**Kick-off: two-arm rehabilitation exoskeleton**

Our clinical partners treat stroke patients who have one good arm and one weak arm. The university's rehabilitation group wants a seated exoskeleton for both arms, in which one arm leads and the other repeats the movement. The group will use the machines for its own trials, ten a year. This is a premium product: safety and smooth motion come before cost.

**Patient**
- Up to 130 kg, seated and held upright.
- Shoulder joints 280 to 400 mm apart and 500 to 600 mm above the cushion.
- Shoulder to elbow 250 to 290 mm; elbow to wrist 200 to 270 mm.
- The shoulder rises as the arm goes up, and the machine must follow it.
- A limp arm must be laid in, not threaded through anything.

**Movement, under power**
- Raise the arm from hanging through 120°, and swing it outward through 70°.
- Turn the upper arm 25° out and 50° in.
- Bend the elbow to 105°, and turn the forearm 75° each way.
- Raise the arm and bend the elbow at 60°/s.
- The wrist need only stay where the therapist sets it, from 25° back to 35° toward the palm.

**Load**
Hold the patient's arm and 1 kg in the hand, together equal to 3 kg at the hand, anywhere in the range and for as long as an exercise lasts.

**Safety**
- Therapist and patient can each stop the machine, and the arms then stay up.
- A helper can free the patient afterwards.
- Fingers, hair and strap ends must not be caught by moving parts.

**Room and connections**
- Used indoors, standing free on a level floor. It must not tip with an empty seat and the arms stretched out.
- Base within 0.8 × 1.1 m; total mass at most 120 kg.
- The existing console supplies isolated 48 V, a battery line that stays live after a stop, two CAN buses and a stop loop through one trunk cable.

# The design

I start with the arm at full stretch, because it sizes most of the rest. With the longest upper arm and forearm, the hand load acts 0.65 m from the shoulder: 3 × 9.81 × 0.65 = 19 Nm. I expect about 12.5 kg of mechanism beyond the shoulder, centred 0.285 m out, which adds 35 Nm. Raising the arm therefore takes about 54 Nm, and most of that is the machine's own weight. So the arm is mostly aluminium, and the first shoulder drive stays on the column.

**Where the shoulder axes go**

Two hinges must cross in the patient's shoulder. A first axis running level from behind is simple, but an arm reaching straight forward then lies along it, and the swing no longer moves the hand. An upright axis puts a motor beside the head. I tilt the axis 50° up toward the front. Its drive then sits behind the patient, more than 300 mm below the shoulder, and the bad direction lies above the 30° over level that the memo asks for. The second axis stands at 80° to the first, so even at the top stop the arm stays 10° off the first axis.

The link between the two is a bent 50 × 25 mm bar of 6061. The weight tips its foot with about 111 Nm: 57 from the 20.7 kg taken at the shoulder, 283 mm ahead of the hub, plus the 54. Taken wholly as bending where the hub's pilot and screw holes leave 19 mm of width, that is 56 MPa. It is bent in the T4 state and then aged, and its ends are drilled in a jig after bending.

**Drives**

A planetary gearbox with a quarter of a degree of play would let the hand wander by 2.8 mm. I use size 20 strain-wave sets instead, 120:1 at the shoulder and 50:1 at the elbow, each with a crossed-roller bearing and a 0.7 Nm frameless motor in a housing 90 to 94 mm across. At 70% efficiency, 54 Nm asks 0.64 Nm of the motor. The reducer is rated at 52 Nm, so full stretch is slightly over; I return to that below. The swing feels less weight because its axis is tilted; I estimate 38 Nm. The elbow needs about 20 Nm and has 24. A spring-applied brake of 1.3 Nm holds 156 Nm at the shoulder and 65 at the elbow.

An 8 mm pin in a slot ends the range of each of these drives; at the swing's inward end it meets the head of a screw that the therapist can move. At the peak of 113 Nm the pin presses with 2.9 kN on 3.3 mm of slot wall, 110 MPa.

**Turning a limb that fills its own axis**

Upper arm and forearm turn about lines inside the patient. A closed ring would do it, but a limp arm would have to be threaded through. Two open arcs of 144° therefore carry the elbow link. They run on cam followers 22° to each side of the middle; half the 90° travel plus 22° is 67°, inside the arc's 72°. The followers bear hard on narrow tracks, so the arcs are 42CrMo4, hardened and ground. A 3.9 Nm gearmotor on a 28-tooth pinion against a 200-tooth arc gives 27.9 Nm before mesh losses, against about 20 needed.

The forearm ring spans 262° and leaves an opening about 90 mm wide. It carries less, so it is 7075 aluminium. Its drive gives 8 Nm where about 2 is needed. With so little weight to turn it, I leave out a brake.

To follow the rising shoulder, the arcs ride on a carriage with 65 mm of travel along the upper arm, on a profile rail and an 8 × 1 ball screw. With the arm hanging, 14.1 kg pulls on the screw: 138 N against 200 rated.

The forearm carriage slides 89.5 mm along a 12 × 30 mm bar and is clamped by a knob. With the weight acting across the 12 mm, 20 Nm gives 36 MPa at the screw holes. The wrist has another knob that squeezes a rubber lining. The washer under it is keyed, so moving the wrist can't unscrew it.

**Columns, base and seat**

Each arm stands on its own column. A single column would still need two sideways slides at shoulder height, where they would have to be stiff. Down on the base, profile rails move each column 100 mm, which sets the shoulders 240 to 440 mm apart. At 240, a column can't be much wider than its 210 mm. A bought lifting column gives 130 mm of height.

The base is a folded steel channel, 720 × 360 mm in 4 mm sheet, about 11 kg. A 15 mm plate of that area weighs 30 kg. Welding pulls sheet out of flat, so the rails lie on bars that are milled after welding. Two legs run forward under the seat to a cross tube, with feet 330 mm ahead of the shoulders. At full forward reach the loaded arms centre 25 mm beyond those feet: 31 kg × 9.81 × 0.025 = 8 Nm of tipping, against about 190 Nm from the columns alone. One arm straight out to the side tips with about 50 Nm against more than 200.

Each 25 mm seat tube takes half the patient. With 650 N in the middle of 385 mm the moment is 63 Nm, about 50 MPa. The screw holes lie nearer the ends, where the moment is little more than half of that.

**Making ten a year**

Ten machines need 60 drives' worth of housings and hubs, which suits turning and milling. No injection mould pays at this volume. Covers, cuffs and splints are sintered PA12, since most are hollow and many are handed. The large column shells are vacuum-formed ABS. Where I can, one piece serves both sides, turned over.

**Cables, assembly and service**

The trunk socket's tails end on a terminal block under the deck. Cable chains follow the columns sideways, and coils of slack follow the lift. One bus cable runs outside the arm from drive to drive, and each encoder has a screened lead of its own. Driver boards sit in the nearest cover.

The base is welded, milled and fitted first, then the columns. Each shoulder and elbow drive is built on the bench and bolted on whole. The arm follows from the shoulder outward, and the seat comes last. The carriage covers split sideways, so they come off with the cables in place.

**Check against the memo**

- *Shoulder width and height:* met, 240 to 440 mm apart and 484 to 614 mm above the cushion.
- *Arm lengths:* met, 236 to 300 mm and 190 to 280 mm, if the bellows take no more than 14 mm of the slide's travel at the short end and 10 mm at the long one.
- *Following the shoulder:* missed. The slide follows it only along the upper arm, and an upper arm of 290 mm leaves just 10 mm outward. With the arm level the shoulder rises across it, so the lifting column must rise with the arm. This one makes 10 mm/s, just 20 mm in the 2 s of a raise through 120°, and has 14 mm left over a 600 mm shoulder; it needs more speed and stroke, to be worked out and tested.
- *Laying the arm in:* to be tested with the forearm ring's hood; arcs, ring, shells and splint are all open.
- *Ranges:* the single axes meet them, with 140° of raising, 80° of swing, 30° out and 60° in, 120° at the elbow, 88° each way at the forearm, and 30° back and 43° forward at the wrist. One corner is missed: with the arm within 5° of hanging and turned out more than 20°, the elbow cover meets the shoulder link. The controller must bar it, and also some corners beyond 105° of elbow bend; those limits are still to be written. Whether the trials can do without the first is a question for the group; if not, the elbow cover or the link must be reshaped.
- *Speed:* met by rating, 70°/s.
- *One arm leading:* not shown yet. Every driven joint of the arms has encoders and each forearm cuff a force sensor, but the control that makes one arm repeat the other is still to be written and tried.
- *Load:* missed at full stretch, where raising takes 54 Nm against 52 continuous. The 113 Nm peak covers short holds. With the forearm set 70 mm shorter it falls to about 49 Nm. The raising drive needs the next reducer, size 25, in wider housings; their weight lies on its own axis, but loads the link and the swing. The motor, at 0.64 of its 0.7 Nm on a guessed efficiency and before the guards' weight, is to be tested with it.
- *Lifting column:* the weight is under 360 N against 1,500 N, but the arm also tips it with about 120 Nm. That is to be tested.
- *Wrist hold:* to be tested, and with it the forearm's clamp, which must hold about 66 N when the forearm is upright.
- *Stopping:* met at the shoulder and elbow, where the brakes hold 156 and 65 Nm against about 54 and 20. There is a button on each column and a foot switch for the patient. The arm rotation's brake must hold 20 × 28 / 200 = 2.8 Nm at the gearmotor's shaft, and the slide's 138 N at the screw; neither brake's torque is known yet, and both must be had from the makers before release. The forearm's rotation can drift: its gearmotor needs a brake too, unless the group can allow the drift, which is still to be asked.
- *Freeing the patient:* to be tested. Straps open by hand, and swing, elevation and elbow have release buttons, fed from the console's battery line. Slide and arm rotation stay braked.
- *Trapping:* missed. The places where gears mesh are covered, but teeth of the front arc and the forearm ring pass outside their covers, and the ball screw and the gaps at the carriage's ends are open. Hoods must cover the teeth over their whole travel, and bellows the screw and the gaps; the forearm ring's teeth sweep the full circle, so its hood must open by hand, to lay the arm in and to free it, and keep the machine stopped while open. What the guards take from the arm's way in and from the slide's travel is to be worked out. The model below has none of the changes in this list yet, and guards, lifting column, reducer and the two unknown brake torques hold up its release.
- *Patient's weight:* met, 1,300 N, with about 50 MPa in the seat tubes against a yield of 235 for S235.
- *Held upright:* not shown. The harness's belts adjust, but its shoulder straps are sewn to one length; whether they suit shoulders from 500 to 600 mm high, or need adjusters, is to be worked out.
- *Tipping:* met by the sums above.
- *Base:* met, 724 × 952 mm; with the columns fully apart, the cable chains above it reach about 770 mm.
- *Mass:* about 100 kg by estimate; to be weighed.
- *Console:* met, one keyed socket for 48 V, the battery line, both CAN buses and the stop loop.
- *Cost:* not costed.

design.py (build123d, millimetres) builds the pieces and their assembly, and ends with product, the parts list, where each made piece names the folder of its shop programs. Its other words: bodies: what moves as one, the first standing still; joins: how the copies of a body hold; joints: a tree, each at 0 in the pose drawn; stops: copies that meet at the end of a range; couples: gears, screws, belts and cables; cables: drawn only; order: each copy with the way it comes from, and how far; show: about six seconds of the product at work; beside: lies by the product; carries: the load of its use; yearly: how many are made in a year; spec: the ratings, loads, sizes and flows of such a product; drives: what moves each axis; tools: tool points with their payload; tolerances: datums, sizes and fits that matter, by piece. Part 1 of 5:

FILE: design.py
"""Two-arm rehabilitation exoskeleton: two columns behind a seat, each with an arm of six driven axes.

Link coordinates of the left arm: x outward, y forward of the hanging arm, z along the limb. The right side is its mirror image.
A drive's z runs from its output face toward its motor.
"""

import math
from collections import defaultdict
from contextlib import contextmanager
from functools import cache

from build123d import *


# ---- Fits
LEAD = 0.5  # lead-in chamfer
PLAY = 0.03  # taken off each pilot, and the gap of a bonded seat
GRIP = 0.009  # interference of a bearing on its ground seat, m5
NIP, SHIM_T = 0.03, 0.3  # a clamped bearing ring stands proud by the first; its shim is picked from a set to give that
CLEAR = {3: 3.4, 4: 4.5, 5: 5.5, 6: 6.6, 8: 9, 10: 11}
CAP_HEADS, BUTTON_HEADS = {3: 5.5, 4: 7, 5: 8.5, 6: 10, 8: 13}, {3: 5.7, 4: 7.6, 6: 10.5}
COUNTERBORE = {3: (6.5, 3.4), 4: (8, 4.4), 5: (9.5, 5.3), 6: (11, 6.4)}
INSERT = {3: 6, 4: 8}  # lengths of the brass inserts
WALL = 2.5  # printed covers
GAP = 0.3  # between a cover and what it slides over

# ---- Skeleton
COLUMN_X, SHOULDER_Z = 125, 1045  # the shoulder centre, as set
SWING_RISE, SKEW = 50, 10  # axis 1 above the level; axis 2 out of square with it
SWING_FACE, SHOULDER_FACE, ELBOW_FACE = 440, 208, 96  # output faces, from the limb's axis
UPPER_ARM, WRIST_Z = 272, 210
POSE = {"left": dict(swing=37, elevation=90, rotation=-20, elbow=56, pronation=10),
        "right": dict(swing=29, elevation=88, rotation=-22, elbow=60, pronation=10)}
# Each range ends at a hard stop. The swing's inward stop is a screw that the therapist moves. As set, it keeps the elbow
# outside the trunk at any elevation; the other two holes and the slot's end let a raised arm reach across the chest.
SWING_SETTINGS, SWING_TRAVEL, SWING_SCREW = (0, -15, -30), (-45, 80), 5
RANGE = dict(swing=(SWING_SETTINGS[0], SWING_TRAVEL[1]), elevation=(0, 140), rotation=(-30, 60), elbow=(0, 120), pronation=(-88, 88))
WIDTH_TRAVEL, LIFT_TRAVEL = (-5, 95), (-90, 40)
WRIST_TRAVEL = (-30, 43)  # bent back to its stop, the hand still turns past the forearm bar

# ---- Drive of swing, elevation and elbow
RATIO = dict(swing=120, elevation=120, elbow=50)
TORQUE = {120: dict(rated=52, peak=113), 50: dict(rated=24, peak=47)}
STOP_PIN, STOP_R, STOP_DEPTH, STOP_PLAY = 8, 39, 4, 0.3  # a pin in the link runs in a slot of the housing's face
HOUSING_D, GEAR_HOUSING_D, SEAT_D, CAN_D = 90, 94, 70, 72
HOUSING_Z = (2, 44)
RING_BEARING = (45, 70, 9, 19)  # crossed-roller bearing 45 x 70 x 10: bore, outside, from, to
HUB_PILOT, HUB_BOLT_R, HUB_DOWEL_R, DOWEL = 20, 18, 26, 4
CUP_PILOT, CUP_BOLT_R, CUP_Z = 16, 12, 30  # flexspline of a size 20 strain-wave set
SPLINE_Z, SPLINE_BOLT_R = (56, 63.5), 31
SENSOR_Z, SCALE_RING, SENSOR_FLAT = 24, (46, 54, 21, 27), 43
SENSOR_BOLTS, SENSOR_FLANGE_T = [(y, SENSOR_Z) for y in (-9.5, 9.5)], 3
FLANGE_Z, CASE_FLANGE_Z, TIE_R = (82, 88), 94, 40.5
STATOR = (30, 60, 96, 126)
ROTOR = (16, 29, 98, 124)
CASE_SPIGOT_Z, CASE_END_Z, BELL_RIM_Z, BELL_Z = 72, 136, 139, 146
FRONT_BEARING_Z, REAR_BEARING_Z, PHASE_Z = 78, 135, 131
O_RING_Z, O_GROOVE = (38, 77), (33.4, 2.6)
BRAKE_D, BRAKE_END_Z, BRAKE_BOLT_R = 56, 161, 25
ENCODER_D, ENCODER_H, ENCODER_BOLT_R = 26, 9, 16
WAVE_HUB_Z, WAVE_BORE, WAVE_WASHER = (52, 70), 9, 4  # an end screw and its washer clamp the hub against the shaft's shoulder
WAVE_KEY, KEY_Z, KEYWAY = 3, (61, 69), (2.7, 5.9)  # parallel key DIN 6885 A; the floors of its ways in shaft and hub, from the axis
END_THREAD_Z = (WAVE_HUB_Z[0] + LEAD, WAVE_HUB_Z[0] + 10)
LUG_Z, LUG_R, LUG_W, LUG_BOLTS = 28, 82, 50, [(r, y) for r in (56, 72) for y in (-13, 13)]
LUG_DOWEL, LUG_DOWELS = 8, [(55, 0), (74, 0)]
LUG_DOWEL_SEAT = LUG_DOWEL + 0.05  # the dowels are pressed into the link, and slip into the lug
BOARD, BOARD_T, BOARD_HOLES = (64, 43), 1.6, [(x, y) for x in (-28, 28) for y in (-17.5, 17.5)]
POSTS = {"Long stand-off": (35, 8), "Stand-off": (20, 6), "Short stand-off": (8, 6)}  # height, stud
BOARD_Z = BELL_RIM_Z + POSTS["Long stand-off"][0]
PLUG_PEG, BUS_PEGS = 4.6, (-2.35, 2.35)  # the large sockets' pegs: from the edge, and along it
PLUG_Z = 5  # the sockets' mouths, over the board's underside
# Each socket: its place along the edge, and which way that edge looks
PLUGS = {"bus in": (13.6, 90), "joint encoder": (-1, 90), "bus out": (-15.6, 90), "motor": (7.1, 0), "tap": (-6.9, 0), "brake": (8, 270),
         "release": (0.3, 270), "motor encoder": (-10, 270)}

# ---- Covers of the shoulder and elbow drives
CAP_FLANGE_R, CAP_LOBE, CAP_BOSS_R, CAP_BOSS_ANGLES = 71, (52, 29), 65, (55, 180, 305)
CAP_LINE, CAP_CROWN = [(74, 84), (72.5, 120), (65, 170), (51, 223)], 7  # radius, z; the rise of the domed end
CAP_GLANDS, CAP_LEADS = [(62, -12), (62, 12)], [(-8, 58), (-26, 52)]
ELBOW_OUTLINE = [(58, 49, 8), (-28, 49, 4), (-30, 37, 7), (-52, 24, 25), (-60, -22, 14), (-44, -66, 12), (58, -66, 8)]  # the flat top steps down to a round nose
ELBOW_LOBE, ELBOW_TAPER, ELBOW_COVER_Z = (-56, -22, 14), 0.87, (84, 208)
ELBOW_GLANDS, ELBOW_LEAD, ELBOW_BOSSES = [(34, -52), (-56, -22)], (38, 40), [(52, 43), (52, -60), (-38, -60)]
CAP_BUTTON, ELBOW_BUTTON, SMALL_HOLE, SMALL_BUTTON_L = (-34, -49), (-14, -55), 12.2, 18  # each lifts its own drive's brake

# ---- Shoulder link
LINK_W, LINK_T, LINK_TAIL, LINK_FOOT, LINK_BEND_R, LINK_END = 50, 25, 30, 30, 150, 47
LINK_BENDS = (52, 30, 8 + SKEW)

# ---- Upper-arm slide
PLATE_X, PLATE_Z, PLATE_W, PLATE_HEAD_W = (196, SHOULDER_FACE), (-68, 172), 40, 66
RAIL_X, RAIL_W, TONGUE_X = 198, 15, (PLATE_X[0], 197.5)  # rail, bracket and foot sit in one slot of the plate
TONGUE_W = RAIL_W - 0.05  # of bracket and foot
RUNNER_W, LIP_X = 32, 185  # the runners sit between two lips of the carriage
RUNNER_SEAT = RUNNER_W + 0.15  # takes the widest runner that is sold
RAIL_Z, RAIL_HOLES = (-21, 160), [(0, -15 + 40 * k) for k in range(5)]  # miniature rail 15, holes at 40
SCREW_X, SCREW_LEAD, NUT_BOLT_Y, SLIDE_MOTOR_BOLT_R = 171, 1, 10.5, 11.5
BRACKET_X, BRACKET_Z, BRACKET_FLOOR, GUSSET_Z, GUSSET_T = 154, (-68, -58), 188, -22, 8
BRACKET_BOLTS = [(y, z) for y in (-17, 17) for z in (-53, -43)]
FOOT_X, FOOT_Z, FOOT_BOLTS, BUFFER_H = 158, (160, 172), [(-14, 166), (14, 166)], 10
CARRIAGE_X, CARRIAGE_W, CARRIAGE_FLOOR, BLOCK_Z, CARRIAGE_BOARD_Z = (160, 182), 60, 176, (45, 91), 78
BLOCK_HOLES = [(y, z) for y in (-12.5, 12.5) for z in (-10, 10)]
CARRIAGE_BOLTS = [(x, y) for x in (165, 177) for y in (-25.5, 25.5)]
CARRIAGE_DOWEL, CARRIAGE_DOWELS, CARRIAGE_LEAD, SCREW_BORE = 6, [(SCREW_X, -17), (SCREW_X, 17)], (147, 0), 10

# ---- Open rings of the upper arm and the forearm
MODULE, BACKLASH, PINION_TEETH, TEETH_W = 1, 0.08, dict(rotation=28, pronation=24), 10
SIDE_T, SIDE_GAP, TRACK_W, FOLLOWER_D, FOLLOWER_STUD = 8, 1.5, 9, 13, 5
GEARMOTOR_D, GEARMOTOR_PILOT, GEARMOTOR_BOLT_R, TUBE_R = 42, 22, 16, 25
PINION_SEAT = GEARMOTOR_PILOT + PLAY
RUN_OUT = 8  # the cutter that takes the teeth off where no pinion runs
ARC_TEETH, ARC_Z, ARC_W, ARC_SPAN, ARC_TEETH_SPAN = 200, (24, 112), TRACK_W + TEETH_W, 72, 53
ARC_BORE, ARC_STEP, ARC_TRACK, ARC_BOLT_R, ARC_BOLT_ANGLE, ARC_BOLT_DEPTH = 74, 87, 97, 80.5, 6, 6.5
RIM_R, ARC_TAPER, BUTTON_D = (ARC_STEP + ARC_TRACK) / 2, 10, 12  # the web tapers off over the last degrees; the thrust buttons run on the rim's side
END_CAP_H, END_CAP_BOLTS = 8, [(RIM_R, -4.5), (RIM_R, 4.5)]
STOP_DOWEL, STOP_DOWEL_L, STOP_GROOVE = 4, 10, 3  # a hardened pin in each side plate runs in a closed groove of its arc
NIP_GAP = 1  # between the cover's lips and what turns past them
ARC_FOLLOWERS, ARC_PADS, ARC_DOWEL, ARC_DOWELS = (-22, 22), (-11, 11), 5, [(85, -17.5), (85, 17.5)]
ARC_OFFSET = sum(RANGE["rotation"]) / 2  # the arcs reach further under the arm than over it
ARC_PINION = (MODULE * (ARC_TEETH + PINION_TEETH["rotation"]) / 2, 0)
CARRIAGE_Z = (ARC_Z[0] - SIDE_GAP, ARC_Z[1] + SIDE_GAP)
# The gearmotor reaches from the tube through the rear plate, to a mount between the arcs
ARM_MOTOR_D, ARM_MOTOR_L, ARM_MOTOR_PILOT, ARM_MOTOR_BOLT_R = 32, 108, 19, 13
MOUNT_SPAN = 2 * (SIDE_GAP + TRACK_W) + TEETH_W
MOUNT_Z = (CARRIAGE_Z[1] - MOUNT_SPAN - SIDE_T, CARRIAGE_Z[1] - MOUNT_SPAN)
MOUNT_X, MOUNT_LEG_X, MOUNT_W, MOUNT_GAP = (98, 130), 103, 57, 34
MOUNT_BOLTS, MOUNT_DOWELS = [(x, y) for x in (108, 125) for y in (-23, 23)], [(116.5, -23), (116.5, 23)]
ARM_TUBE_Z, CAN_R, CAN_L, TURN_ENCODER_L, COVER_SCREWS = -38, 27, 43, 36, [(44, 164.5), (92, 164.5)]
CAN_PLUG, CAN_PLUG_Z = 10, 12
SLIDE_TRAVEL = (GUSSET_Z - CARRIAGE_Z[0] + SIDE_T, FOOT_Z[0] - BUFFER_H - CARRIAGE_Z[1] - SIDE_T)
RING_TEETH, RING_Z, RING_SPAN, RING_STOP, RING_TEETH_SPAN = 176, (119, 183), 131, 127.5, 103
RING_BORE, RING_STEP, RING_BAND, RING_TRACK = 60, 73, 81, 84
RING_FOLLOWERS, RING_INNER_FOLLOWER, RING_PADS, RING_PINION_ANGLE = (-90, -22), -56, (-80, -36), -63
RING_CLOCK = 90 + RING_INNER_FOLLOWER  # of the ring on the cuff: with the thumb up, the ring is in the middle of its guide
SLEEVE_Z = (RING_Z[0] - SIDE_GAP, RING_Z[1] + SIDE_GAP)
SHROUD_R, SHROUD_RIM_R, SHROUD_RIM_W, SHROUD_ANGLES = (90, 92), 93.5, 12, (-180, -97)  # at its stop, the ring's end is 25 from the shroud's
SHROUD_SCREW_ANGLES, TIP_SLANT = (-172, -135), 8  # its rims lie on the ring plates' edges
SHROUD_FOOT_R, SHROUD_FOOT_ANGLES, SHROUD_BOLT_R, SHROUD_BOLT_ANGLES = (98, 110), (-101, -78), 104, (-92, -82)
SPACER, SPACER_SEAT = (5, 8), 8.2  # tubes in guard and shroud space the ring plates
CELL_D, CELL_X, CELL_Z, CELL_BOLT_R, CELL_THREAD = 45, (52, 66), 151, 15, 6.5  # the force sensor between ring and cuff
FOREARM_MOTOR_L, FOREARM_TUBE_Z, TUBE_FLOOR, DUCT, TUBE_EARS = 95, -38, 3.5, (28, 7), [(-12, -27), (-12, 27)]
GUARD_R, GUARD_H, GUARD_GAP, GUARD_BOLTS = (14.5, 21.5), 23.5, 2, [(0, -18), (0, 18)]

# ---- Elbow link, forearm bar and its carriage
CRANK_X, CRANK_W, CRANK_BOSS_X, CRANK_Z, CRANK_LAP_T = (56, 70), 44, 90, (174, 189), 16
SHELL_SCREWS = [(y, z) for y in (-14, 14) for z in (78, 150)]
LEVER_T, LEVER_R, LEVER_W, LEVER_PAD_Z, LEVER_BOLTS = 14, 46, 40, (58, 90), [(0, 67), (0, 82)]
BAR_X, BAR_W, BAR_Z, BAR_CORNER, BAR_PLAY, BAR_END_T = (102, 114), 30, (60, 312), 2.5, 0.2, 5
TANG_W, TANG_PLAY, TANG_ROOT_R = 29, 0.1, 6  # the bar's edges are milled where the lever's cheeks hold it
SLEEVE_X, SLEEVE_W, SLEEVE_BOLTS, CLAMP_Z = (97, 134), 62, [(x, y) for x in (103, 125) for y in (-26, 26)], 170
SLEEVE_DOWELS = [(114, -26), (114, 26)]
FOREARM_TRAVEL = (LEVER_PAD_Z[1] - SLEEVE_Z[0] + SIDE_T, 70)  # out to the longest forearms, where a screw's head stops it
BAR_STOP = [(0, SLEEVE_Z[1] + SIDE_T + FOREARM_TRAVEL[1] + 3.5)]
HORN = [(60, 92, 4), (52, 80, 3), (76, 58, 20), (88, 32, 3), (118, 32, 3), (118, 44, 4), (90, 48, 12), (70, 90, 4)]
HORN_BOLTS = [(64, 81), (98, 39)]
LID_OUTLINE = [(134, -8, 4), (117, -8, 4), (117, -36, 4), (88, -50, 8), (50, -72, 8), (22, -104, 10), (42, -149, 20), (124, -154, 12)]
BOX_OUTLINE = [(131, -42, 4), (95, -42, 6), (70, -72, 10), (62, -102, 10), (26, -112, 4), (42, -149, 20), (124, -154, 12)]
BOX_ENTRY = (100, -143)  # for the force sensor's lead
LID_H, LID_BOSS, BOX_H, LID_SCREWS, BOX_BOARD, BOX_LEAD = 8, (29, 14), 31, [(118, -53), (48, -137)], (98, -101), (72, -100)

# ---- Cuffs and splint
ARM_SHELL_X, ARM_SHELL_R, ARM_SHELL_Z, ARM_STRAP_Z, ARM_STRAP_TILT = -3, (52, 58), (0, 172), 128, 20
ARM_STRAP_R, ARM_LOOP_X, ARM_LOOP_T, SADDLE = 69, (8, 18), 6, (62, 58)  # the saddle: how far it reaches round the elbow link, and its width
CUFF_X, CUFF_R, CUFF_Z, CUFF_SPAN, CUFF_SCREW_X = -6, (42, 46), (80, 178), 100, 37.5
WRIST_X, WRIST_W, WRIST_BACK_Z, FRICTION_RING, SQUEEZE = (42, CELL_X[0]), 36, 125, (28, 34, 1), 0.2
STEM_D, STEM_FLATS, STEM_PLAY, KEYED_WASHER = 16, 13, 0.1, (26, 3)  # the washer under the knob turns with the splint
WRIST_STOP_R, WRIST_STOP_DEPTH = 11.5, 5  # a pin in the spine runs in a groove of the block
SPINE_T, PALM_PLATE_T, PALM_PLATE_R, PALM_PLATE_Y, PALM_PLATE_Z, PALM_PAD_X = 5, 5, 10, -30, (231, 263), (-20, 20)
PALM_SCREW_Z, PALM_SCREW_X, SPINE_SCREW_Y = (239, 255), (-12, 12), (-9, 9)
PALM, FINGERS = (-42, 36, 58), (-68, 36, 46)  # from x, to x, thickness
PALM_Z, FINGERS_Z = (196, 226), (266, 324)
SPLINT_ROWS = [*((z, *PALM) for z in PALM_Z), (246, -64, 36, 52), *((z, *FINGERS) for z in FINGERS_Z), (334, -62, 30, 38)]
SPLINT_WALL, SPLINT_RIM_Y, THUMB_D, THUMB_L = 4, 8, 34, 56
THUMB = Plane((-38, -12, 242), x_dir=(2, -3, 0), z_dir=(-3, -2, 1.2))
WEBBING_T, NARROW, WIDE, LINER_T, SEAM_GAP = 2, 25, 38, 3, 1

# ---- Columns
FRONT_Y, SEAM_Y, COLUMN_W, SHELL_Z, SHELL_T, SHELL_DRAFT = 225, 350, 210, (260, 597), 3, 7  # the sides have draft
BACK_LINE = [(SHELL_Z[0], 485), (390, 505), (SHELL_Z[1], 476)]  # z, rear y
SKIRT_GAP, SKIRT_LAP, SKIRT_BOLTS = 3, 15, [(x, y) for x in (-76, 76) for y in (270, 430)]  # the shells sink over the skirt
STOP_BUTTON_Y, RELEASE_BUTTON, BUTTON_HOLE = 418, (475, 650), 22.5  # on the column's top, and y and z on its back
FRONT_R, BACK_R, TOP_Z, SHELL_SCREW_Z, SHELL_SCREW_Y = 28, 38, 745, 585, 22
SLOPE = FRONT_Y * math.cos(math.radians(SWING_RISE)) + (SHOULDER_Z - SHELL_Z[1]) * math.sin(math.radians(SWING_RISE)) - SWING_FACE
DRUM_R, DRUM_TOP, DRUM_LEAD = 80, 6, 64
FACE_Y = FRONT_Y + 0.2  # the flat front thins over the forming tool
PANEL_W, PANEL_T, PANEL_Z, TAPE_T, SHELL_WASHER_T = 108, 2, 397, 0.8, 1
HEAD_W, HEAD_T, HEAD_Y, HEAD_PLATE_X = 152, 5, (262, 368), (-68, 58)
HEAD_PLATE_Z, SWING_FLANGE, SWING_FLANGE_BOLTS = (FLANGE_Z[1], FLANGE_Z[1] + 6), (92, 108, 12), [(x, y) for x in (-34, 34) for y in (-42, 42)]
TOP_SCREWS = [(x, y) for x in (-54, 48) for y in (-56, 56)]
LIFT_Y, LIFT_Z, LIFT_TOP_BOLTS, LIFT_FOOT_BOLTS = 310, (165, 510), [(x, y) for x in (-30, 30) for y in (-34, 34)], [(x, y) for x in (-57, 57)
    for y in (-57, 57)]

# ---- Base
PAN_X, PAN_Y, PAN_Z, PAN_T, PAN_BEND_R = 360, (230, 590), (45, 117), 4, 4
BASE_TUBE, LEG_X, CROSS_Y, CROSS_X = (60, 40, 3), 100, -330, 320
FOOT_PLATE, PAN_FEET, CROSS_FEET = (56, 10), [(-334, 564), (334, 564)], [(-280, CROSS_Y), (280, CROSS_Y)]
TRACK_X, TRACK_Y, TRACK_L, TRACK_HOLES = 180, (290, 435), 280, [60 * k for k in range(-2, 3)]  # profile rail 15, holes at 60
TRACK_Z, RAIL_PAD, RAIL_PAD_L, TAP_RELIEF = 125, (30, 10), 300, 6  # bars on the deck; each column's pair is milled in one set-up after welding
TABLE_W, TABLE_Y, TABLE_Z, RUNNER_X = 170, (245, 457), (153, 165), (-38, 38)
RUNNER_HOLES = [(x, y) for x in (-13, 13) for y in (-13, 13)]
PUSHER_Y, PUSHER_X, PUSHER_PIN, PUSHER_BOLTS = 362, (12, 150), 75, [(80, -24), (80, 24)]
CHAIN_Y, CHAIN_W, CHAIN_H, CHAIN_R, CHAIN_BEND_X, CHAIN_START = 538, 36, 22, 62, 276, 150
TROUGH, TROUGH_L, TROUGH_BOLTS = (40, 30, 4), 680, (-320, 320)
CHAIN_Z = PAN_Z[1] + TROUGH[1]
POST_W, POST_T, POST_Y, POST_BOLTS, CHAIN_END_Y = 50, 4, (510, 575), [(159, -15), (159, 15)], 565
SOCKET_Y, PEDAL_AT = 493, (0, -450)
DECK_LEADS, FUSES, SOCKET = [(-66, SOCKET_Y), (66, SOCKET_Y)], [(-35, SOCKET_Y), (35, SOCKET_Y)], (0, SOCKET_Y)
TERMINAL_W, TERMINAL_Y, TERMINAL_H, CLAMP_Y, TERMINAL_BOLTS, ENTRY_Z = 170, (540, 564), 44, (526, 532), [(-60, 572), (60, 572)], PAN_Z[1] - 38
ENTRIES = dict(pedal=(0, 5), trunk=(11, 7), fuse=(31, 2), fused=(39, 2), width=(56, 4), bus=(66, 7), stop=(76, 5))  # x to either side, and diameter

# ---- Seat and harness
CHAIR_TUBE, CHAIR_BEND_R, SKID, SKID_Y, SKID_BOLTS = (25, 25, 2), 75, (50, 6), (-296, 156), (-200, 50)
CHAIR_Z = PAN_Z[0] + BASE_TUBE[1] + SKID[1]
FRONT_LEG_Y, UPRIGHT_Y, UPRIGHT_TOP = -270, 115, 785
RIVET_NUTS, KEY_HOLE = {6: (9, 11, 14), 8: (11, 14, 17)}, 12  # hole, countersunk head, length; where a screw's head passes a tube's far wall
PLY, CLOTH, FOAM_R = 12, 1, 12
SEAT, SEAT_AT, SEAT_BOLTS = (380, 380, 50, 130), (-135, 408), [(x, y) for x in (-LEG_X, LEG_X) for y in (-30, 140)]  # width, depth, foam, corner; middle y, underside
BACK, BACK_Z, BACK_BOLTS = (232, 310, 40, 36), 640, [(x, y) for x in (-LEG_X, LEG_X) for y in (-120, 50)]
LAP_STRAP_Z = 600
HARNESS_T, HARNESS_AT, HARNESS_LEAN, HARNESS_X, HARNESS_W, WAIST_W = 3, (-135, 925), 25, 64, 38, 46
YOKE_L, WAIST_L, SHOULDER_R, HARNESS_BOLT_Z, BUCKLE, BELT_ANGLE, BELT_BEND_R = 150, 35, 62, 745, (42, 54), 35, 90
TONGUE_REACH, BELT_TAIL, ANCHOR_REACH, ANCHOR_T, SEWN = 36, 45, 20, 3, 1.5  # each end goes round a bar, and is sewn over so many widths; the tail at the buckle sets the length

# ---- Cables
GROMMETS = {  # hole, bore, the wall that it sits in, lip. They are slit, and go in after the plug has passed
    "Deck grommet": (24, 20, PAN_T, 1.5), "Large grommet": (16, 13, SIDE_T, 1.5), "Grommet": (14, 9, 6, 1.5), "Small grommet": (11, 4, 6, 1.5),
    "Lead bush": (4.6, 3.6, 6, 0.6)}
LEAD_NOTCH = 4  # for a lead that is laid in from the side
BUS_D, ORANGE, DARK, WHITE_LEAD = 7, "#d2601a rubber", "black rubber", "#d8d8d0 rubber"

ALONG_X, ALONG_Y, ALONG_Z = Plane.YZ, Plane.ZX, Plane.XY
CENTRE = [(0, 0)]


# ======== Sketches and features
def polar(radius, angle):
    return radius * math.cos(math.radians(angle)), radius * math.sin(math.radians(angle))


def circle_of(radius, count, start=0):
    return [polar(radius, start + 360 * k / count) for k in range(count)]


def turned_by(spots, angle):
    return [polar(math.hypot(x, y), math.degrees(math.atan2(y, x)) + angle) for x, y in spots]


def middle(span):
    return (span[0] + span[1]) / 2


def length(span):
    return span[1] - span[0]


def outline(points):
    """A polygon; a third number rounds that corner."""
    area = sum(a[0] * b[1] - a[1] * b[0] for a, b in zip(points, [*points[1:], points[0]]))
    with BuildSketch() as sketch:
        Polygon(*[p[:2] for p in points[:: 1 if area > 0 else -1]], align=None)
        for x, y, radius in (p for p in points if len(p) > 2 and p[2]):
            fillet(sketch.vertices().sort_by_distance((x, y, 0))[0], radius)
    return sketch.sketch


def symmetric(half):
    return outline(half + [(x, -y, r) for x, y, r in half[::-1] if y])


def oblong(xs, ys, radius=0):
    return outline([(xs[0], ys[0], radius), (xs[1], ys[0], radius), (xs[1], ys[1], radius), (xs[0], ys[1], radius)])


def both(width):
    return -width / 2, width / 2


def hexagon(across_flats):
    return outline(circle_of(across_flats / math.sqrt(3), 6))


def sector(radii, span):
    """Part of a ring, span degrees to each side of +y."""
    with BuildSketch() as sketch:
        Circle(radii[1])
        Circle(radii[0], mode=Mode.SUBTRACT)
        add(outline([(0, 0), *(polar(2 * radii[1], 90 + span * share) for share in (-1, -0.5, 0, 0.5, 1))]), mode=Mode.INTERSECT)
    return sketch.sketch


def sector_between(radii, angles):
    return Rot(0, 0, middle(angles) - 90) * sector(radii, length(angles) / 2)


def arc_slot(radius, angles, width):
    with BuildSketch() as sketch:
        SlotArc(Edge.make_three_point_arc(*[polar(radius, angle) for angle in (angles[0], middle(angles), angles[1])]), width)
    return sketch.sketch


def chamfered(points):
    """A turned section (radius, z); a third number chamfers that corner."""
    out = []
    for before, point, after in zip([points[-1], *points], points, [*points[1:], points[0]]):
        size = point[2] if len(point) > 2 else 0
        for other in (before, after) if size else (None,):
            share = size / math.dist(point[:2], other[:2]) if size else 0
            out.append(tuple(point[i] + (other[i] - point[i]) * share if size else point[i] for i in (0, 1)))
    return out


def spin(section, mode=Mode.ADD):
    revolve(Plane.XZ * outline(section), Axis.Z, mode=mode)


def pad(sketch, span, plane=ALONG_Z, mode=Mode.ADD):
    extrude(plane.offset(span[0]) * sketch, length(span), dir=plane.z_dir, mode=mode)


def pocket(sketch, span, plane=ALONG_Z):
    pad(sketch, span, plane, Mode.SUBTRACT)


def boss(diameter, span, spots=CENTRE, plane=ALONG_Z, mode=Mode.ADD):
    with Locations(*[plane.location * Pos(x, y, middle(span)) for x, y in spots]):
        Cylinder(diameter / 2, abs(length(span)), mode=mode)


def drill(diameter, span, spots=CENTRE, plane=ALONG_Z):
    boss(diameter, span, spots, plane, Mode.SUBTRACT)


def counterbore(size, span, spots, plane=ALONG_Z, depth=None):
    """A cap screw's hole; the head sinks in at the first end of span."""
    diameter, usual = COUNTERBORE[size]
    drill(CLEAR[size], span, spots, plane)
    drill(diameter, (span[0], span[0] + math.copysign(depth or usual, length(span))), spots, plane)


def flare(diameter, mouth, span, spots=CENTRE, plane=ALONG_Z):
    """A hole with a 90 degree mouth at the first end of span."""
    drill(diameter, span, spots, plane)
    with Locations(*[plane.location * Pos(x, y, span[0]) * Rot(180 * (length(span) < 0), 0, 0) for x, y in spots]):
        Cone(mouth / 2, diameter / 2, (mouth - diameter) / 2, align=(Align.CENTER, Align.CENTER, Align.MIN), mode=Mode.SUBTRACT)


def countersink(size, span, spots, plane=ALONG_Z):
    flare(CLEAR[size], 2.24 * size, span, spots, plane)


def seat(diameter, span, spots=CENTRE, plane=ALONG_Z):
    flare(diameter, diameter + 2 * LEAD, span, spots, plane)


def insert_holes(size, z, way, spots, plane=ALONG_Z):
    drill(size + 1 - 2 * PLAY, (z, z + way * (INSERT[size] + 1.5)), spots, plane)


def flatted(diameter):
    """A shaft's or bore's section with its flat toward +x."""
    with BuildSketch() as sketch:
        Circle(diameter / 2)
        add(oblong((diameter / 2 - 0.8, diameter), both(diameter)), mode=Mode.SUBTRACT)
    return sketch.sketch


def radial(angle):
    """The plane whose normal points outward at that angle; its y is the piece's z."""
    return Plane((0, 0, 0), x_dir=(*polar(1, angle + 90), 0), z_dir=(*polar(1, angle), 0))


def gear(teeth, span=180):
    """Involute teeth, 20 degrees, one of them on +x; under 180 degrees each way, a rim of them."""
    pitch, pressure, step = MODULE * teeth / 2, math.radians(20), 360 / teeth
    base, root, tip = pitch * math.cos(pressure), root_radius(teeth), tip_radius(teeth)
    involute = lambda r: math.tan(a := math.acos(min(base / r, 1))) - a
    half = lambda r: math.degrees((math.pi * MODULE / 2 - BACKLASH) / (2 * pitch) + involute(pitch) - involute(r))
    foot, last, edges = root + 0.4 * MODULE, int(span / step), []
    arc = lambda *points: Edge.make_three_point_arc(*[polar(r, angle) for r, angle in points])
    for at in (k * step for k in range(-last + (span == 180), last + 1)):
        edges += [arc((foot, at - half(foot)), (pitch, at - half(pitch)), (tip, at - half(tip))), arc((tip, at - half(tip)), (tip, at), (tip, at + half(tip))),
                  arc((tip, at + half(tip)), (pitch, at + half(pitch)), (foot, at + half(foot))),
                  arc((foot, at + half(foot)), (root, at + step / 2), (foot, at + step - half(foot)))]
    if span < 180:
        end, inner = [(foot, last * step + half(foot)), (root, span), (root - 1, span)], root - 1
        edges[-1:] = [Edge.make_line(polar(a[0], side * a[1]), polar(b[0], side * b[1])) for side in (-1, 1) for a,
                      b in zip(end, end[1:])] + [arc((inner, -span), (inner, 0), (inner, span))]
    return Face(Wire(edges))


def tip_radius(teeth):
    return MODULE * (teeth / 2 + 1)


def root_radius(teeth):
    return MODULE * (teeth / 2 - 1.25)


def walk(runs, thickness):
    """The corners of a strip that starts along +x on z = 0: runs are lengths or bends (angle, inside radius)."""
    here, stations = Location(), []
    for run in runs:
        if isinstance(run, tuple):
            angle, radius = run
            pivot = thickness + radius if angle > 0 else -radius
            turn = lambda share: here * Pos(0, 0, pivot) * Rot(0, -angle * share, 0) * Pos(0, 0, -pivot)
            stations.append([here, turn(0.5), turn(1)])
        else:
            stations.append([here, here * Pos(run, 0, 0)])
        here = stations[-1][-1]
    return stations


def strip(runs, thickness):
    """The side view of a bent strip, for padding along y."""
    edges, stations = [], walk(runs, thickness)
    flat = lambda place, z: Vector((p := (place * Pos(0, 0, z)).position).Z, p.X)
    for station in stations:
        for z in (0, thickness):
            points = [flat(place, z) for place in station]
            edges.append(Edge.make_line(*points) if len(points) == 2 else Edge.make_three_point_arc(*points))
    edges += [Edge.make_line(flat(end, 0), flat(end, thickness)) for end in (stations[0][0], stations[-1][-1])]
    return Face(Wire.combine(edges, 1e-4)[0])


def strip_end(runs, thickness):
    return walk(runs, thickness)[-1][-1]


def other_hand(shape):
    with BuildPart() as part:
        add(shape)
        mirror(about=Plane.XZ, mode=Mode.REPLACE)
    return part.part


# ======== The drive
HUB_BOLTS, HUB_DOWEL = circle_of(HUB_BOLT_R, 6, 30), [(HUB_DOWEL_R, 0)]
CUP_BOLTS, SPLINE_BOLTS, TIE_BOLTS = circle_of(CUP_BOLT_R, 8, 22.5), circle_of(SPLINE_BOLT_R, 16), circle_of(TIE_R, 6, 30)
BRAKE_BOLTS, ENCODER_BOLTS = circle_of(BRAKE_BOLT_R, 3, 180), circle_of(ENCODER_BOLT_R, 2, 90)
SPIGOT_R = (SEAT_D - PLAY) / 2


def o_ring_groove(z):
    floor, width = O_GROOVE
    return [(SPIGOT_R, z - width / 2), (floor, z - width / 2), (floor, z + width / 2), (SPIGOT_R, z + width / 2)]


def housing_section(edge):
    low, high = HOUSING_Z
    return chamfered([(31, low, LEAD), (HOUSING_D / 2, low, edge), (HOUSING_D / 2, high, edge), (SEAT_D / 2, high, 1), (SEAT_D / 2, RING_BEARING[2]),
                      (31, RING_BEARING[2])])


SWING_HOUSING = housing_section(LEAD)
GEAR_HOUSING = chamfered([
    (31, RING_BEARING[3] + SHIM_T - NIP), (SPIGOT_R, RING_BEARING[3] + SHIM_T - NIP, LEAD), *o_ring_groove(O_RING_Z[0]), (SPIGOT_R, HOUSING_Z[1]),
    (GEAR_HOUSING_D / 2, HOUSING_Z[1], 1),
    (GEAR_HOUSING_D / 2, FLANGE_Z[0] - 4, LEAD), (44, FLANGE_Z[0] - 4), (44, FLANGE_Z[0]), (SEAT_D / 2, FLANGE_Z[0], 1), (SEAT_D / 2, SPLINE_Z[0]),
    (27.5, SPLINE_Z[0], LEAD), (27.5, 46), (31, 42)])
HUB = chamfered([
    ((HUB_PILOT - PLAY) / 2, -3, LEAD), ((HUB_PILOT - PLAY) / 2, 0), (30, 0, LEAD), (30, 7), (27, 7), (27, RING_BEARING[2] - SHIM_T),
    (RING_BEARING[0] / 2, RING_BEARING[2] - SHIM_T),
    (RING_BEARING[0] / 2, RING_BEARING[3] - NIP, LEAD), (CUP_PILOT / 2, RING_BEARING[3] - NIP, LEAD), (CUP_PILOT / 2, -3)])
CUP_FLANGE = chamfered([
    (0, 15), ((CUP_PILOT - PLAY) / 2, 15, LEAD), ((CUP_PILOT - PLAY) / 2, RING_BEARING[3]), (27, RING_BEARING[3], 0.3), (27, SCALE_RING[2]),
    (SCALE_RING[0] / 2 - PLAY, SCALE_RING[2]),
    (SCALE_RING[0] / 2 - PLAY, CUP_Z, LEAD), ((CUP_PILOT - PLAY) / 2, CUP_Z), ((CUP_PILOT - PLAY) / 2, CUP_Z + 4, LEAD), (0, CUP_Z + 4)])
MOTOR_CASE = chamfered([
    (11, CASE_SPIGOT_Z, LEAD), (SPIGOT_R, CASE_SPIGOT_Z, LEAD), *o_ring_groove(O_RING_Z[1]), (SPIGOT_R, FLANGE_Z[1]), (HOUSING_D / 2, FLANGE_Z[1], LEAD),
    (HOUSING_D / 2, CASE_FLANGE_Z, LEAD),
    (CAN_D / 2, CASE_FLANGE_Z), (CAN_D / 2, CASE_END_Z, LEAD), (STATOR[1] / 2, CASE_END_Z, LEAD), (STATOR[1] / 2, STATOR[2]), (28, STATOR[2]),
    (28, FRONT_BEARING_Z + 9),
    (14 + PLAY / 2, FRONT_BEARING_Z + 9, LEAD), (14 + PLAY / 2, FRONT_BEARING_Z), (11, FRONT_BEARING_Z)])
END_BELL = chamfered([
    (13 + PLAY / 2, CASE_END_Z - 3, LEAD), ((STATOR[1] - PLAY) / 2, CASE_END_Z - 3, LEAD), ((STATOR[1] - PLAY) / 2, CASE_END_Z), (CAN_D / 2, CASE_END_Z),
    (CAN_D / 2, BELL_RIM_Z, LEAD), (BRAKE_D / 2, BELL_RIM_Z),
    (BRAKE_D / 2, BELL_Z, LEAD), (11, BELL_Z), (11, REAR_BEARING_Z + 8.5), (13 + PLAY / 2, REAR_BEARING_Z + 8.5)])
FRONT_SEAT, REAR_SEAT, PINION_JOURNAL = 12 + GRIP, 10 + GRIP, 8 + GRIP  # bearings 6001, 6000 and 608
ROTOR_SHAFT = chamfered([
    (0, END_THREAD_Z[0]), ((WAVE_BORE - PLAY) / 2, END_THREAD_Z[0], LEAD), ((WAVE_BORE - PLAY) / 2, WAVE_HUB_Z[1]), (FRONT_SEAT / 2, WAVE_HUB_Z[1], LEAD),
    (FRONT_SEAT / 2, FRONT_BEARING_Z + 8), (8, FRONT_BEARING_Z + 8), (8, 90), (9.5, 90), (9.5, ROTOR[2]),
    (ROTOR[0] / 2 - PLAY, ROTOR[2]), (ROTOR[0] / 2 - PLAY, ROTOR[3] + 2), (7, ROTOR[3] + 3), (7, REAR_BEARING_Z), (REAR_SEAT / 2, REAR_BEARING_Z),
    (REAR_SEAT / 2, BELL_Z + 1, LEAD), (4 - PLAY / 2, BELL_Z + 1),
    (4 - PLAY / 2, BRAKE_END_Z + 1, 0.3), (3, BRAKE_END_Z + 1), (3, BRAKE_END_Z + 7, LEAD), (0, BRAKE_END_Z + 7)])
SHAFT_FLATS = [(8, (BELL_Z + 2, BRAKE_END_Z + 1))]


# Each housing has a stop slot for either arm, about +y and -y. The pins' angles in the link put them at its ends at the ends of the range.
SWING_SLOT, LUG_SLOT = length(SWING_TRAVEL), length(RANGE["elevation"])
STOP_ANGLES = dict(swing=[middle(SWING_TRAVEL)], elevation=[-90 - middle(RANGE["elevation"])],
                   elbow=[90 + LUG_SLOT / 2 + RANGE["elbow"][0], 90 - LUG_SLOT / 2 + RANGE["elbow"][1]])


SCREW_TO_PIN = 2 * math.degrees(math.asin((STOP_PIN + CAP_HEADS[SWING_SCREW] + STOP_PLAY) / (4 * STOP_R)))
SWING_STOPS = [polar(STOP_R, -90 + middle(SWING_TRAVEL) + SCREW_TO_PIN - setting) for setting in SWING_SETTINGS]
SLOT_FLOOR_Z = HOUSING_Z[0] + STOP_DEPTH


def stop_slots(travel):
    return [arc_slot(STOP_R, (centre - travel / 2, centre + travel / 2), STOP_PIN + 2 * STOP_PLAY) for centre in (-90, 90)]


def stop_pin_holes(name, turn=0):
    return [polar(STOP_R, turn + hand * angle) for angle in STOP_ANGLES[name] for hand in (-1, 1)]


def housing_features(travel):
    drill(4, (HOUSING_Z[1], HOUSING_Z[1] - 14), TIE_BOLTS)
    pocket(oblong((-HOUSING_D, -SENSOR_FLAT), both(HOUSING_D)), HOUSING_Z)
    drill(8, (SEAT_D / 2 - 2, SENSOR_FLAT), [(0, SENSOR_Z)], radial(180))
    drill(3, (SENSOR_FLAT, SENSOR_FLAT - 7), SENSOR_BOLTS, radial(180))
    for slot in stop_slots(travel):
        pocket(slot, (HOUSING_Z[0], SLOT_FLOOR_Z))


def make_swing_housing():
    """Holds the output bearing; the read head is screwed to the flat on its side. Each slot's floor is tapped for the stop screw."""
    with BuildPart() as part:
        spin(SWING_HOUSING)
        housing_features(SWING_SLOT)
        drill(SWING_SCREW, (SLOT_FLOOR_Z, SLOT_FLOOR_Z + 13), [(x, side * y) for x, y in SWING_STOPS for side in (-1, 1)])
    return part.part


def make_lug_housing():
    """The same, with a lug for the link that carries the drive."""
    with BuildPart() as part:
        with BuildSketch(Plane.XY.offset(LUG_Z)) as lug:
            Circle(HOUSING_D / 2)
            add(oblong((0, LUG_R), both(LUG_W), 6))
            fillet(lug.vertices().filter_by(lambda v: 30 < v.X < 45 and abs(v.Y) > 1), 12)
            Circle(SEAT_D / 2 + 2, mode=Mode.SUBTRACT)
        extrude(amount=HOUSING_Z[1] - LUG_Z)
        spin(housing_section(0))
        drill(6, (LUG_Z, HOUSING_Z[1]), LUG_BOLTS)
        seat(LUG_DOWEL_SEAT, (LUG_Z, HOUSING_Z[1]), LUG_DOWELS)
        housing_features(LUG_SLOT)
    return part.part


def make_gear_housing():
    """Its spigot clamps the output bearing; the circular spline is screwed into its other end."""
    with BuildPart() as part:
        spin(GEAR_HOUSING)
        drill(CLEAR[4], (HOUSING_Z[1], FLANGE_Z[0]), TIE_BOLTS)
        drill(3, (SPLINE_Z[0], SPLINE_Z[0] - 8.5), SPLINE_BOLTS)
        drill(8.5, (29, SEAT_D / 2), [(0, SENSOR_Z)], radial(180))
    return part.part


def make_hub():
    """The output: a pilot, six threads and a dowel for the next link."""
    with BuildPart() as part:
        spin(HUB)
        drill(5, (0, 13), HUB_BOLTS)
        drill(5, (RING_BEARING[3], 6.5), CUP_BOLTS)
        drill(DOWEL - PLAY, (0, 5), HUB_DOWEL)
    return part.part


def make_cup_flange():
    """Between hub and flexspline; it clamps the inner ring and carries the scale."""
    with BuildPart() as part:
        spin(CUP_FLANGE)
        drill(CLEAR[5], (RING_BEARING[3], CUP_Z), CUP_BOLTS)
    return part.part


def make_motor_case():
    """The stator's lead is laid into the notch, with its plug on."""
    with BuildPart() as part:
        spin(MOTOR_CASE)
        drill(CLEAR[4], (FLANGE_Z[1], CASE_FLANGE_Z), TIE_BOLTS)
        drill(3, (CASE_END_Z, CASE_END_Z - 8), BOARD_HOLES)
        drill(GROMMETS["Lead bush"][0], (STATOR[1] / 2 - 1, CAN_D / 2), [(0, PHASE_Z)], radial(0))
        pocket(oblong((STATOR[1] / 2 - 1, CAN_D / 2), both(LEAD_NOTCH)), (PHASE_Z, CASE_END_Z))
    return part.part


def make_end_bell():
    with BuildPart() as part:
        spin(END_BELL)
        drill(CLEAR[3], (CASE_END_Z, BELL_RIM_Z), BOARD_HOLES)
        drill(3, (CASE_END_Z - 3, BELL_Z), BRAKE_BOLTS)
    return part.part


def key_outline():
    with BuildSketch() as sketch, Locations((0, middle(KEY_Z))):
        SlotOverall(length(KEY_Z), WAVE_KEY, rotation=90)
    return sketch.sketch


def make_rotor_shaft():
    with BuildPart() as part:
        spin(ROTOR_SHAFT)
        drill(WAVE_WASHER, END_THREAD_Z)
        pocket(key_outline(), (KEYWAY[0], WAVE_BORE), ALONG_X)
        for diameter, span in SHAFT_FLATS:
            pocket(oblong((diameter / 2 - 0.8 - PLAY, diameter), both(diameter)), span)
    return part.part


def make_driver_board():
    with BuildPart() as part:
        pad(oblong(both(BOARD[0]), both(BOARD[1]), 3), (0, BOARD_T))
        drill(3.2, (0, BOARD_T), BOARD_HOLES)
        drill(3, (0, BOARD_T), [(PLUGS[name][0] + peg, BOARD[1] / 2 - PLUG_PEG) for name in ("bus in", "bus out") for peg in BUS_PEGS])
        drill(3, (0, BOARD_T), [(BOARD[0] / 2 - PLUG_PEG + 0.6, PLUGS[name][0]) for name in ("motor", "tap")])
    return part.part


def hub_face(span, plane, turn, under_head=None):
    """What a link needs to sit on a drive's hub; span runs from the heads' side to the hub."""
    if under_head:
        counterbore(5, span, turned_by(HUB_BOLTS, turn), plane, abs(length(span)) - under_head)
    else:
        drill(CLEAR[5], span, turned_by(HUB_BOLTS, turn), plane)
    seat(HUB_PILOT, span[::-1], CENTRE, plane)
    drill(DOWEL + 0.05, span, turned_by(HUB_DOWEL, turn), plane)


# ======== Covers of the drives
CAP_BOSSES = [polar(CAP_BOSS_R, angle) for angle in CAP_BOSS_ANGLES]


def make_cap_flange():
    with BuildPart() as part:
        with BuildSketch(Plane.XY.offset(FLANGE_Z[0])) as plate:
            Circle(CAP_FLANGE_R)
            with Locations((CAP_LOBE[0], 0)):
                Circle(CAP_LOBE[1])
        extrude(amount=length(FLANGE_Z))
        drill(SEAT_D + 0.2, FLANGE_Z)
        drill(CLEAR[4], FLANGE_Z, circle_of(TIE_R, 6) + CAP_BOSSES)
        drill(16, FLANGE_Z, CAP_GLANDS)  # M16 x 1.5 glands
        drill(GROMMETS["Grommet"][0], FLANGE_Z, CAP_LEADS)
        drill(SMALL_HOLE, FLANGE_Z, [CAP_BUTTON])
    return part.part


def cap_body(inset):
    line = [(r - inset, z) for r, z in CAP_LINE]
    line[0], line[-1] = (line[0][0], line[0][1] - bool(inset)), (line[-1][0] + inset / 4, line[-1][1] - inset)
    with BuildPart() as part:
        with BuildSketch(Plane.XZ) as side:
            with BuildLine():
                Spline(*line)
                TangentArc(crown := (0, line[-1][1] + CAP_CROWN), line[-1], tangent=(1, 0))
                Polyline(crown, (0, line[0][1]), line[0])
            make_face()
            fillet(side.vertices().sort_by_distance((*line[-1], 0))[0], 8 - inset)
        revolve(axis=Axis.Z)
        blister = CAP_LOBE[1] + 3 * GAP + WALL - inset
        with BuildSketch(Plane.XY.offset(line[0][1])), Locations((CAP_LOBE[0], 0)):
            Ellipse(blister + 0.7, blister + 0.6, rotation=180)
        with BuildSketch(Plane.XY.offset(165)), Locations((CAP_LOBE[0] - 14, 0)):
            Ellipse(blister - 6.9, blister - 7, rotation=180)
        loft()
    return part.part


def make_cap():
    with BuildPart() as part:
        add(cap_body(0))
        add(cap_body(WALL), mode=Mode.SUBTRACT)
        boss(14.5, (FLANGE_Z[1], FLANGE_Z[1] + 14), CAP_BOSSES)
        insert_holes(4, FLANGE_Z[1], 1, CAP_BOSSES)
    return part.part


def elbow_outline(grow=0.0, taper=1.0):
    with BuildSketch() as sketch:
        add(outline([(x * taper, y * taper, r) for x, y, r in ELBOW_OUTLINE]))
        if grow:
            offset(amount=grow)
    return sketch.sketch

def make_elbow_flange():
    with BuildPart() as part:
        pad(elbow_outline(), FLANGE_Z)
        boss(2 * ELBOW_LOBE[2], FLANGE_Z, [ELBOW_LOBE[:2]])
        drill(SEAT_D + 0.2, FLANGE_Z)
        drill(CLEAR[4], FLANGE_Z, TIE_BOLTS + ELBOW_BOSSES)
        drill(16, FLANGE_Z, ELBOW_GLANDS)
        drill(GROMMETS["Small grommet"][0], FLANGE_Z, [ELBOW_LEAD])
        drill(SMALL_HOLE, FLANGE_Z, [ELBOW_BUTTON])
    return part.part


def elbow_body(inset):
    low, high, grow = ELBOW_COVER_Z[0] - bool(inset), ELBOW_COVER_Z[1] - inset, WALL + 2 * GAP - inset
    x, y, radius = ELBOW_LOBE
    with BuildPart() as part:
        loft([Plane.XY.offset(low) * elbow_outline(grow), Plane.XY.offset(high) * elbow_outline(grow, ELBOW_TAPER)], ruled=True)
        fillet(part.faces().sort_by(Axis.Z)[-1].edges(), 6 - inset)
        with Locations((x, y, low)):
            Cylinder(radius + grow, 122 - low, align=(Align.CENTER, Align.CENTER, Align.MIN))
        with Locations((x, y, 122)):
            Cone(radius + grow, radius + grow - 10, 10, align=(Align.CENTER, Align.CENTER, Align.MIN))
    return part.part


@cache
def make_elbow_cover_left():
    with BuildPart() as part:
        add(elbow_body(0))
        add(elbow_body(WALL), mode=Mode.SUBTRACT)
        boss(14, (FLANGE_Z[1], FLANGE_Z[1] + 12), ELBOW_BOSSES)
        insert_holes(4, FLANGE_Z[1], 1, ELBOW_BOSSES)
    return part.part


def make_elbow_cover_right():
    return other_hand(make_elbow_cover_left())


# ======== Shoulder link: a bent bar, with its hub face on z = 0 and axis 1 along z
LAP_X = SHOULDER_FACE + LUG_Z  # the lug's face, from the shoulder centre
SKEWED = Pos(0, 0, SWING_FACE) * Rot(0, -SKEW, 0)


def link_runs():
    """Straights and bends; the two slanted straights are as long as it takes to reach the lug."""
    first, second, third = [(angle, LINK_BEND_R - LINK_T / 2) for angle in LINK_BENDS]
    lap = LUG_R - LINK_END + 12
    runs = lambda a, b: [LINK_TAIL + LINK_FOOT, first, a, second, b, third, lap]
    miss = (SKEWED * Pos(LAP_X, 0, -LINK_END)).position - (Pos(-LINK_TAIL, 0, 0) * strip_end(runs(0, 0), LINK_T)).position
    (ax, az), (bx, bz) = polar(1, first[0]), polar(1, first[0] + second[0])
    return runs((miss.X * bz - miss.Z * bx) / (ax * bz - az * bx), (ax * miss.Z - az * miss.X) / (ax * bz - az * bx))


LINK_RUNS = link_runs()
LINK_CLIPS = [Pos(-LINK_TAIL, 0, 0) * walk(LINK_RUNS, LINK_T)[k][0] * Pos(LINK_RUNS[k] / 2, 0, LINK_T) for k in (2, 4)]
LAP_BOLTS, LAP_DOWELS = [[(y, -r) for r, y in spots] for spots in (LUG_BOLTS, LUG_DOWELS)]
LAP = Plane(SKEWED * ALONG_X.location)


def make_shoulder_link():
    with BuildPart() as part:
        pad(Pos(0, -LINK_TAIL) * strip(LINK_RUNS, LINK_T), both(LINK_W), ALONG_Y)
        hub_face((LINK_T, 0), ALONG_Z, 0)
        countersink(6, (LAP_X - LINK_T, LAP_X), LAP_BOLTS, LAP)
        drill(LUG_DOWEL - PLAY, (LAP_X - LINK_T, LAP_X), LAP_DOWELS, LAP)
        drill(STOP_PIN - PLAY, (0, 12), stop_pin_holes("swing"))
        for clip in LINK_CLIPS:
            drill(4, (0, -11), CENTRE, Plane(clip))
    return part.part


# ======== Upper-arm slide
SLIDE_MOTOR_BOLTS = [(SCREW_X + x, y) for x, y in circle_of(SLIDE_MOTOR_BOLT_R, 3)]
SCREW_AT = [(SCREW_X, 0)]


def make_slide_plate():
    head, neck = PLATE_HEAD_W / 2, PLATE_W / 2
    side = [(head, PLATE_Z[0], 0), (head, 22, 20), (neck, 46, 20), (neck, PLATE_Z[1], 0)]
    with BuildPart() as part:
        pad(outline(side + [(-y, z, r) for y, z, r in side[::-1]]), PLATE_X, ALONG_X)
        pocket(oblong(both(RAIL_W + PLAY), PLATE_Z), (PLATE_X[0], RAIL_X), ALONG_X)
        hub_face(PLATE_X, ALONG_X, -90, under_head=4.5)
        drill(STOP_PIN - PLAY, PLATE_X, stop_pin_holes("elevation", -90), ALONG_X)
        drill(3, PLATE_X, RAIL_HOLES, ALONG_X)
        drill(4, PLATE_X, BRACKET_BOLTS, ALONG_X)
        counterbore(4, PLATE_X[::-1], FOOT_BOLTS, ALONG_X)
    return part.part


def make_slide_bracket():
    with BuildPart() as part:
        pad(outline([(BRACKET_Z[0], BRACKET_X, 6), (BRACKET_Z[0], PLATE_X[0]), (GUSSET_Z, PLATE_X[0]), (GUSSET_Z, 177), (BRACKET_Z[1] + 2, BRACKET_X, 4)]),
            both(PLATE_HEAD_W), ALONG_Y)
        pocket(oblong((BRACKET_Z[1], 0), both(PLATE_HEAD_W - 2 * GUSSET_T), 6.5), (BRACKET_X, BRACKET_FLOOR),
               Plane((0, 0, 0), x_dir=(0, 0, 1), z_dir=(1, 0, 0)))
        pad(oblong(both(TONGUE_W), (BRACKET_Z[0], GUSSET_Z)), TONGUE_X, ALONG_X)
        seat(16, BRACKET_Z, SCREW_AT)
        drill(CLEAR[3], BRACKET_Z, SLIDE_MOTOR_BOLTS)
        drill(CLEAR[4], (BRACKET_FLOOR, PLATE_X[0]), BRACKET_BOLTS, ALONG_X)
    return part.part


def make_slide_foot():
    with BuildPart() as part:
        pad(outline([(FOOT_X, -PLATE_W / 2, 10), (PLATE_X[0], -PLATE_W / 2), (PLATE_X[0], PLATE_W / 2), (FOOT_X, PLATE_W / 2, 10)]), FOOT_Z)
        pad(oblong(TONGUE_X, both(TONGUE_W)), FOOT_Z)
        seat(19 + PLAY, (FOOT_Z[0], FOOT_Z[0] + 6), SCREW_AT)  # bearing 626
        drill(15, FOOT_Z, SCREW_AT)
        drill(4, (PLATE_X[0], PLATE_X[0] - 11), FOOT_BOLTS, ALONG_X)
    return part.part


BLOCK_BOLTS = [(y, centre + z) for centre in BLOCK_Z for y, z in BLOCK_HOLES]
CARRIAGE_POSTS = [(y, CARRIAGE_BOARD_Z + x) for x, y in BOARD_HOLES]


def make_slide_carriage():
    """A solid block on the two runners, since the arm's weight twists it; the rotation's driver stands on it."""
    with BuildPart() as part:
        pad(oblong((CARRIAGE_X[0], LIP_X), both(CARRIAGE_W)), CARRIAGE_Z)
        pocket(oblong((CARRIAGE_X[1], LIP_X), both(RUNNER_SEAT)), CARRIAGE_Z)
        counterbore(3, CARRIAGE_X, BLOCK_BOLTS, ALONG_X, CARRIAGE_FLOOR - CARRIAGE_X[0])
        drill(3, (CARRIAGE_X[0], CARRIAGE_X[0] + 7.5), CARRIAGE_POSTS, ALONG_X)
        drill(SCREW_BORE, CARRIAGE_Z, SCREW_AT)
        for end, way in zip(CARRIAGE_Z, (1, -1)):
            drill(CARRIAGE_DOWEL - PLAY, (end, end + way * 7), CARRIAGE_DOWELS)
            drill(14.5, (end, end + way * 5), SCREW_AT)
            drill(4, (end, end + way * 12), CARRIAGE_BOLTS)
            drill(3, (way * CARRIAGE_W / 2, way * 21.5), COVER_SCREWS, ALONG_Y)
    return part.part


# ======== Arm rotation
def followers(step, track, outside, inside):
    """At these angles they run outside the ring, and inside its rim. Their eccentric studs take up the play."""
    reach = FOLLOWER_D / 2 + PLAY
    return [polar(track + reach, angle) for angle in outside] + [polar(step - reach, angle) for angle in inside]


def around(centre, spots):
    return [(centre[0] + x, centre[1] + y) for x, y in spots]


GEARMOTOR_BOLTS, ARM_MOTOR_BOLTS = circle_of(GEARMOTOR_BOLT_R, 4, 45), circle_of(ARM_MOTOR_BOLT_R, 4, 45)
ARC_ROLLERS, ARC_BUTTONS = followers(ARC_STEP, ARC_TRACK, ARC_FOLLOWERS, ARC_FOLLOWERS), [polar(RIM_R, angle) for angle in ARC_PADS]
ARC_BOLTS = [polar(ARC_BOLT_R, side * ARC_BOLT_ANGLE) for side in (-1, 1)]
ARC_BOLT_HOLES, ARC_DOWEL_HOLES = [turned_by(spots, -ARC_OFFSET) + turned_by(spots, ARC_OFFSET) for spots in (ARC_BOLTS, ARC_DOWELS)]  # a set for each arm
NUT_BOLTS = [(SCREW_X, -NUT_BOLT_Y), (SCREW_X, NUT_BOLT_Y)]
SIDE = (0, SIDE_T)


def arc_plate():
    """What the two side plates of the arcs have in common; the outer face is z = 0."""
    pad(symmetric([(CARRIAGE_X[1], CARRIAGE_W / 2, 0), (110, CARRIAGE_W / 2, 4), (103, 48, 8), (64, 42, 0)]), SIDE)
    drill(2 * ARC_BORE + 1, SIDE)
    drill(FOLLOWER_STUD + PLAY, SIDE, ARC_ROLLERS)
    drill(5, SIDE, ARC_BUTTONS)
    drill(STOP_DOWEL - PLAY, SIDE, [(RIM_R, 0)])
    drill(14, SIDE, SCREW_AT)
    drill(GROMMETS["Large grommet"][0], SIDE, [CARRIAGE_LEAD])
    countersink(4, SIDE, CARRIAGE_BOLTS)
    drill(CARRIAGE_DOWEL + PLAY, SIDE, CARRIAGE_DOWELS)


def make_rear_arc_plate():
    with BuildPart() as part:
        arc_plate()
        seat(ARM_MOTOR_D + 1, SIDE, [ARC_PINION])
        drill(3, SIDE, NUT_BOLTS)
    return part.part


def make_front_arc_plate():
    with BuildPart() as part:
        arc_plate()
        seat(PINION_SEAT, SIDE, [ARC_PINION])  # bearing 608, and the encoder's pilot
        drill(CLEAR[3], SIDE, around(ARC_PINION, GEARMOTOR_BOLTS))
        drill(4, SIDE, MOUNT_BOLTS)
        drill(DOWEL + PLAY, SIDE, MOUNT_DOWELS)
    return part.part


def make_motor_mount():
    """A bridge over the pinion, dowelled to the front plate."""
    span = (MOUNT_Z[0], CARRIAGE_Z[1])
    side = [(MOUNT_X[1], MOUNT_W / 2, 2), (MOUNT_LEG_X, MOUNT_W / 2, 2), (MOUNT_LEG_X, MOUNT_GAP / 2, 7), (MOUNT_X[0], MOUNT_GAP / 2 - 8, 3)]
    with BuildPart() as part:
        pad(symmetric(side), span)
        pocket(oblong(MOUNT_X, both(MOUNT_GAP)), (MOUNT_Z[1], span[1]))
        seat(ARM_MOTOR_PILOT + PLAY, MOUNT_Z, [ARC_PINION])
        drill(CLEAR[3], MOUNT_Z, around(ARC_PINION, ARM_MOTOR_BOLTS))
        drill(CLEAR[4], span, MOUNT_BOLTS)
        drill(DOWEL - PLAY, (span[1], span[1] - 5.5), MOUNT_DOWELS)
    return part.part


def open_ring(section, span, teeth=None):
    """What lies within span degrees of +x; where it has teeth, it ends at their roots."""
    reach = root_radius(teeth) - 0.5 if teeth else math.inf
    revolve(Rot(0, 0, -span) * Plane.XZ.location * outline([(min(r, reach), at) for r, at in section]), Axis.Z, 2 * span)


def smooth_radius(teeth):
    return root_radius(teeth) - 0.75


def smooth_ends(teeth, span, z):
    """Beyond the pinion's reach, toward the patient, a ring has no teeth."""
    pocket(arc_slot(smooth_radius(teeth) + RUN_OUT / 2, (span, 360 - span), RUN_OUT), z)


ARC_TEETH_Z, RING_TEETH_Z = (ARC_Z[1] - ARC_W, ARC_Z[1] - TRACK_W), (RING_Z[0] + TRACK_W, RING_Z[0] + TRACK_W + TEETH_W)
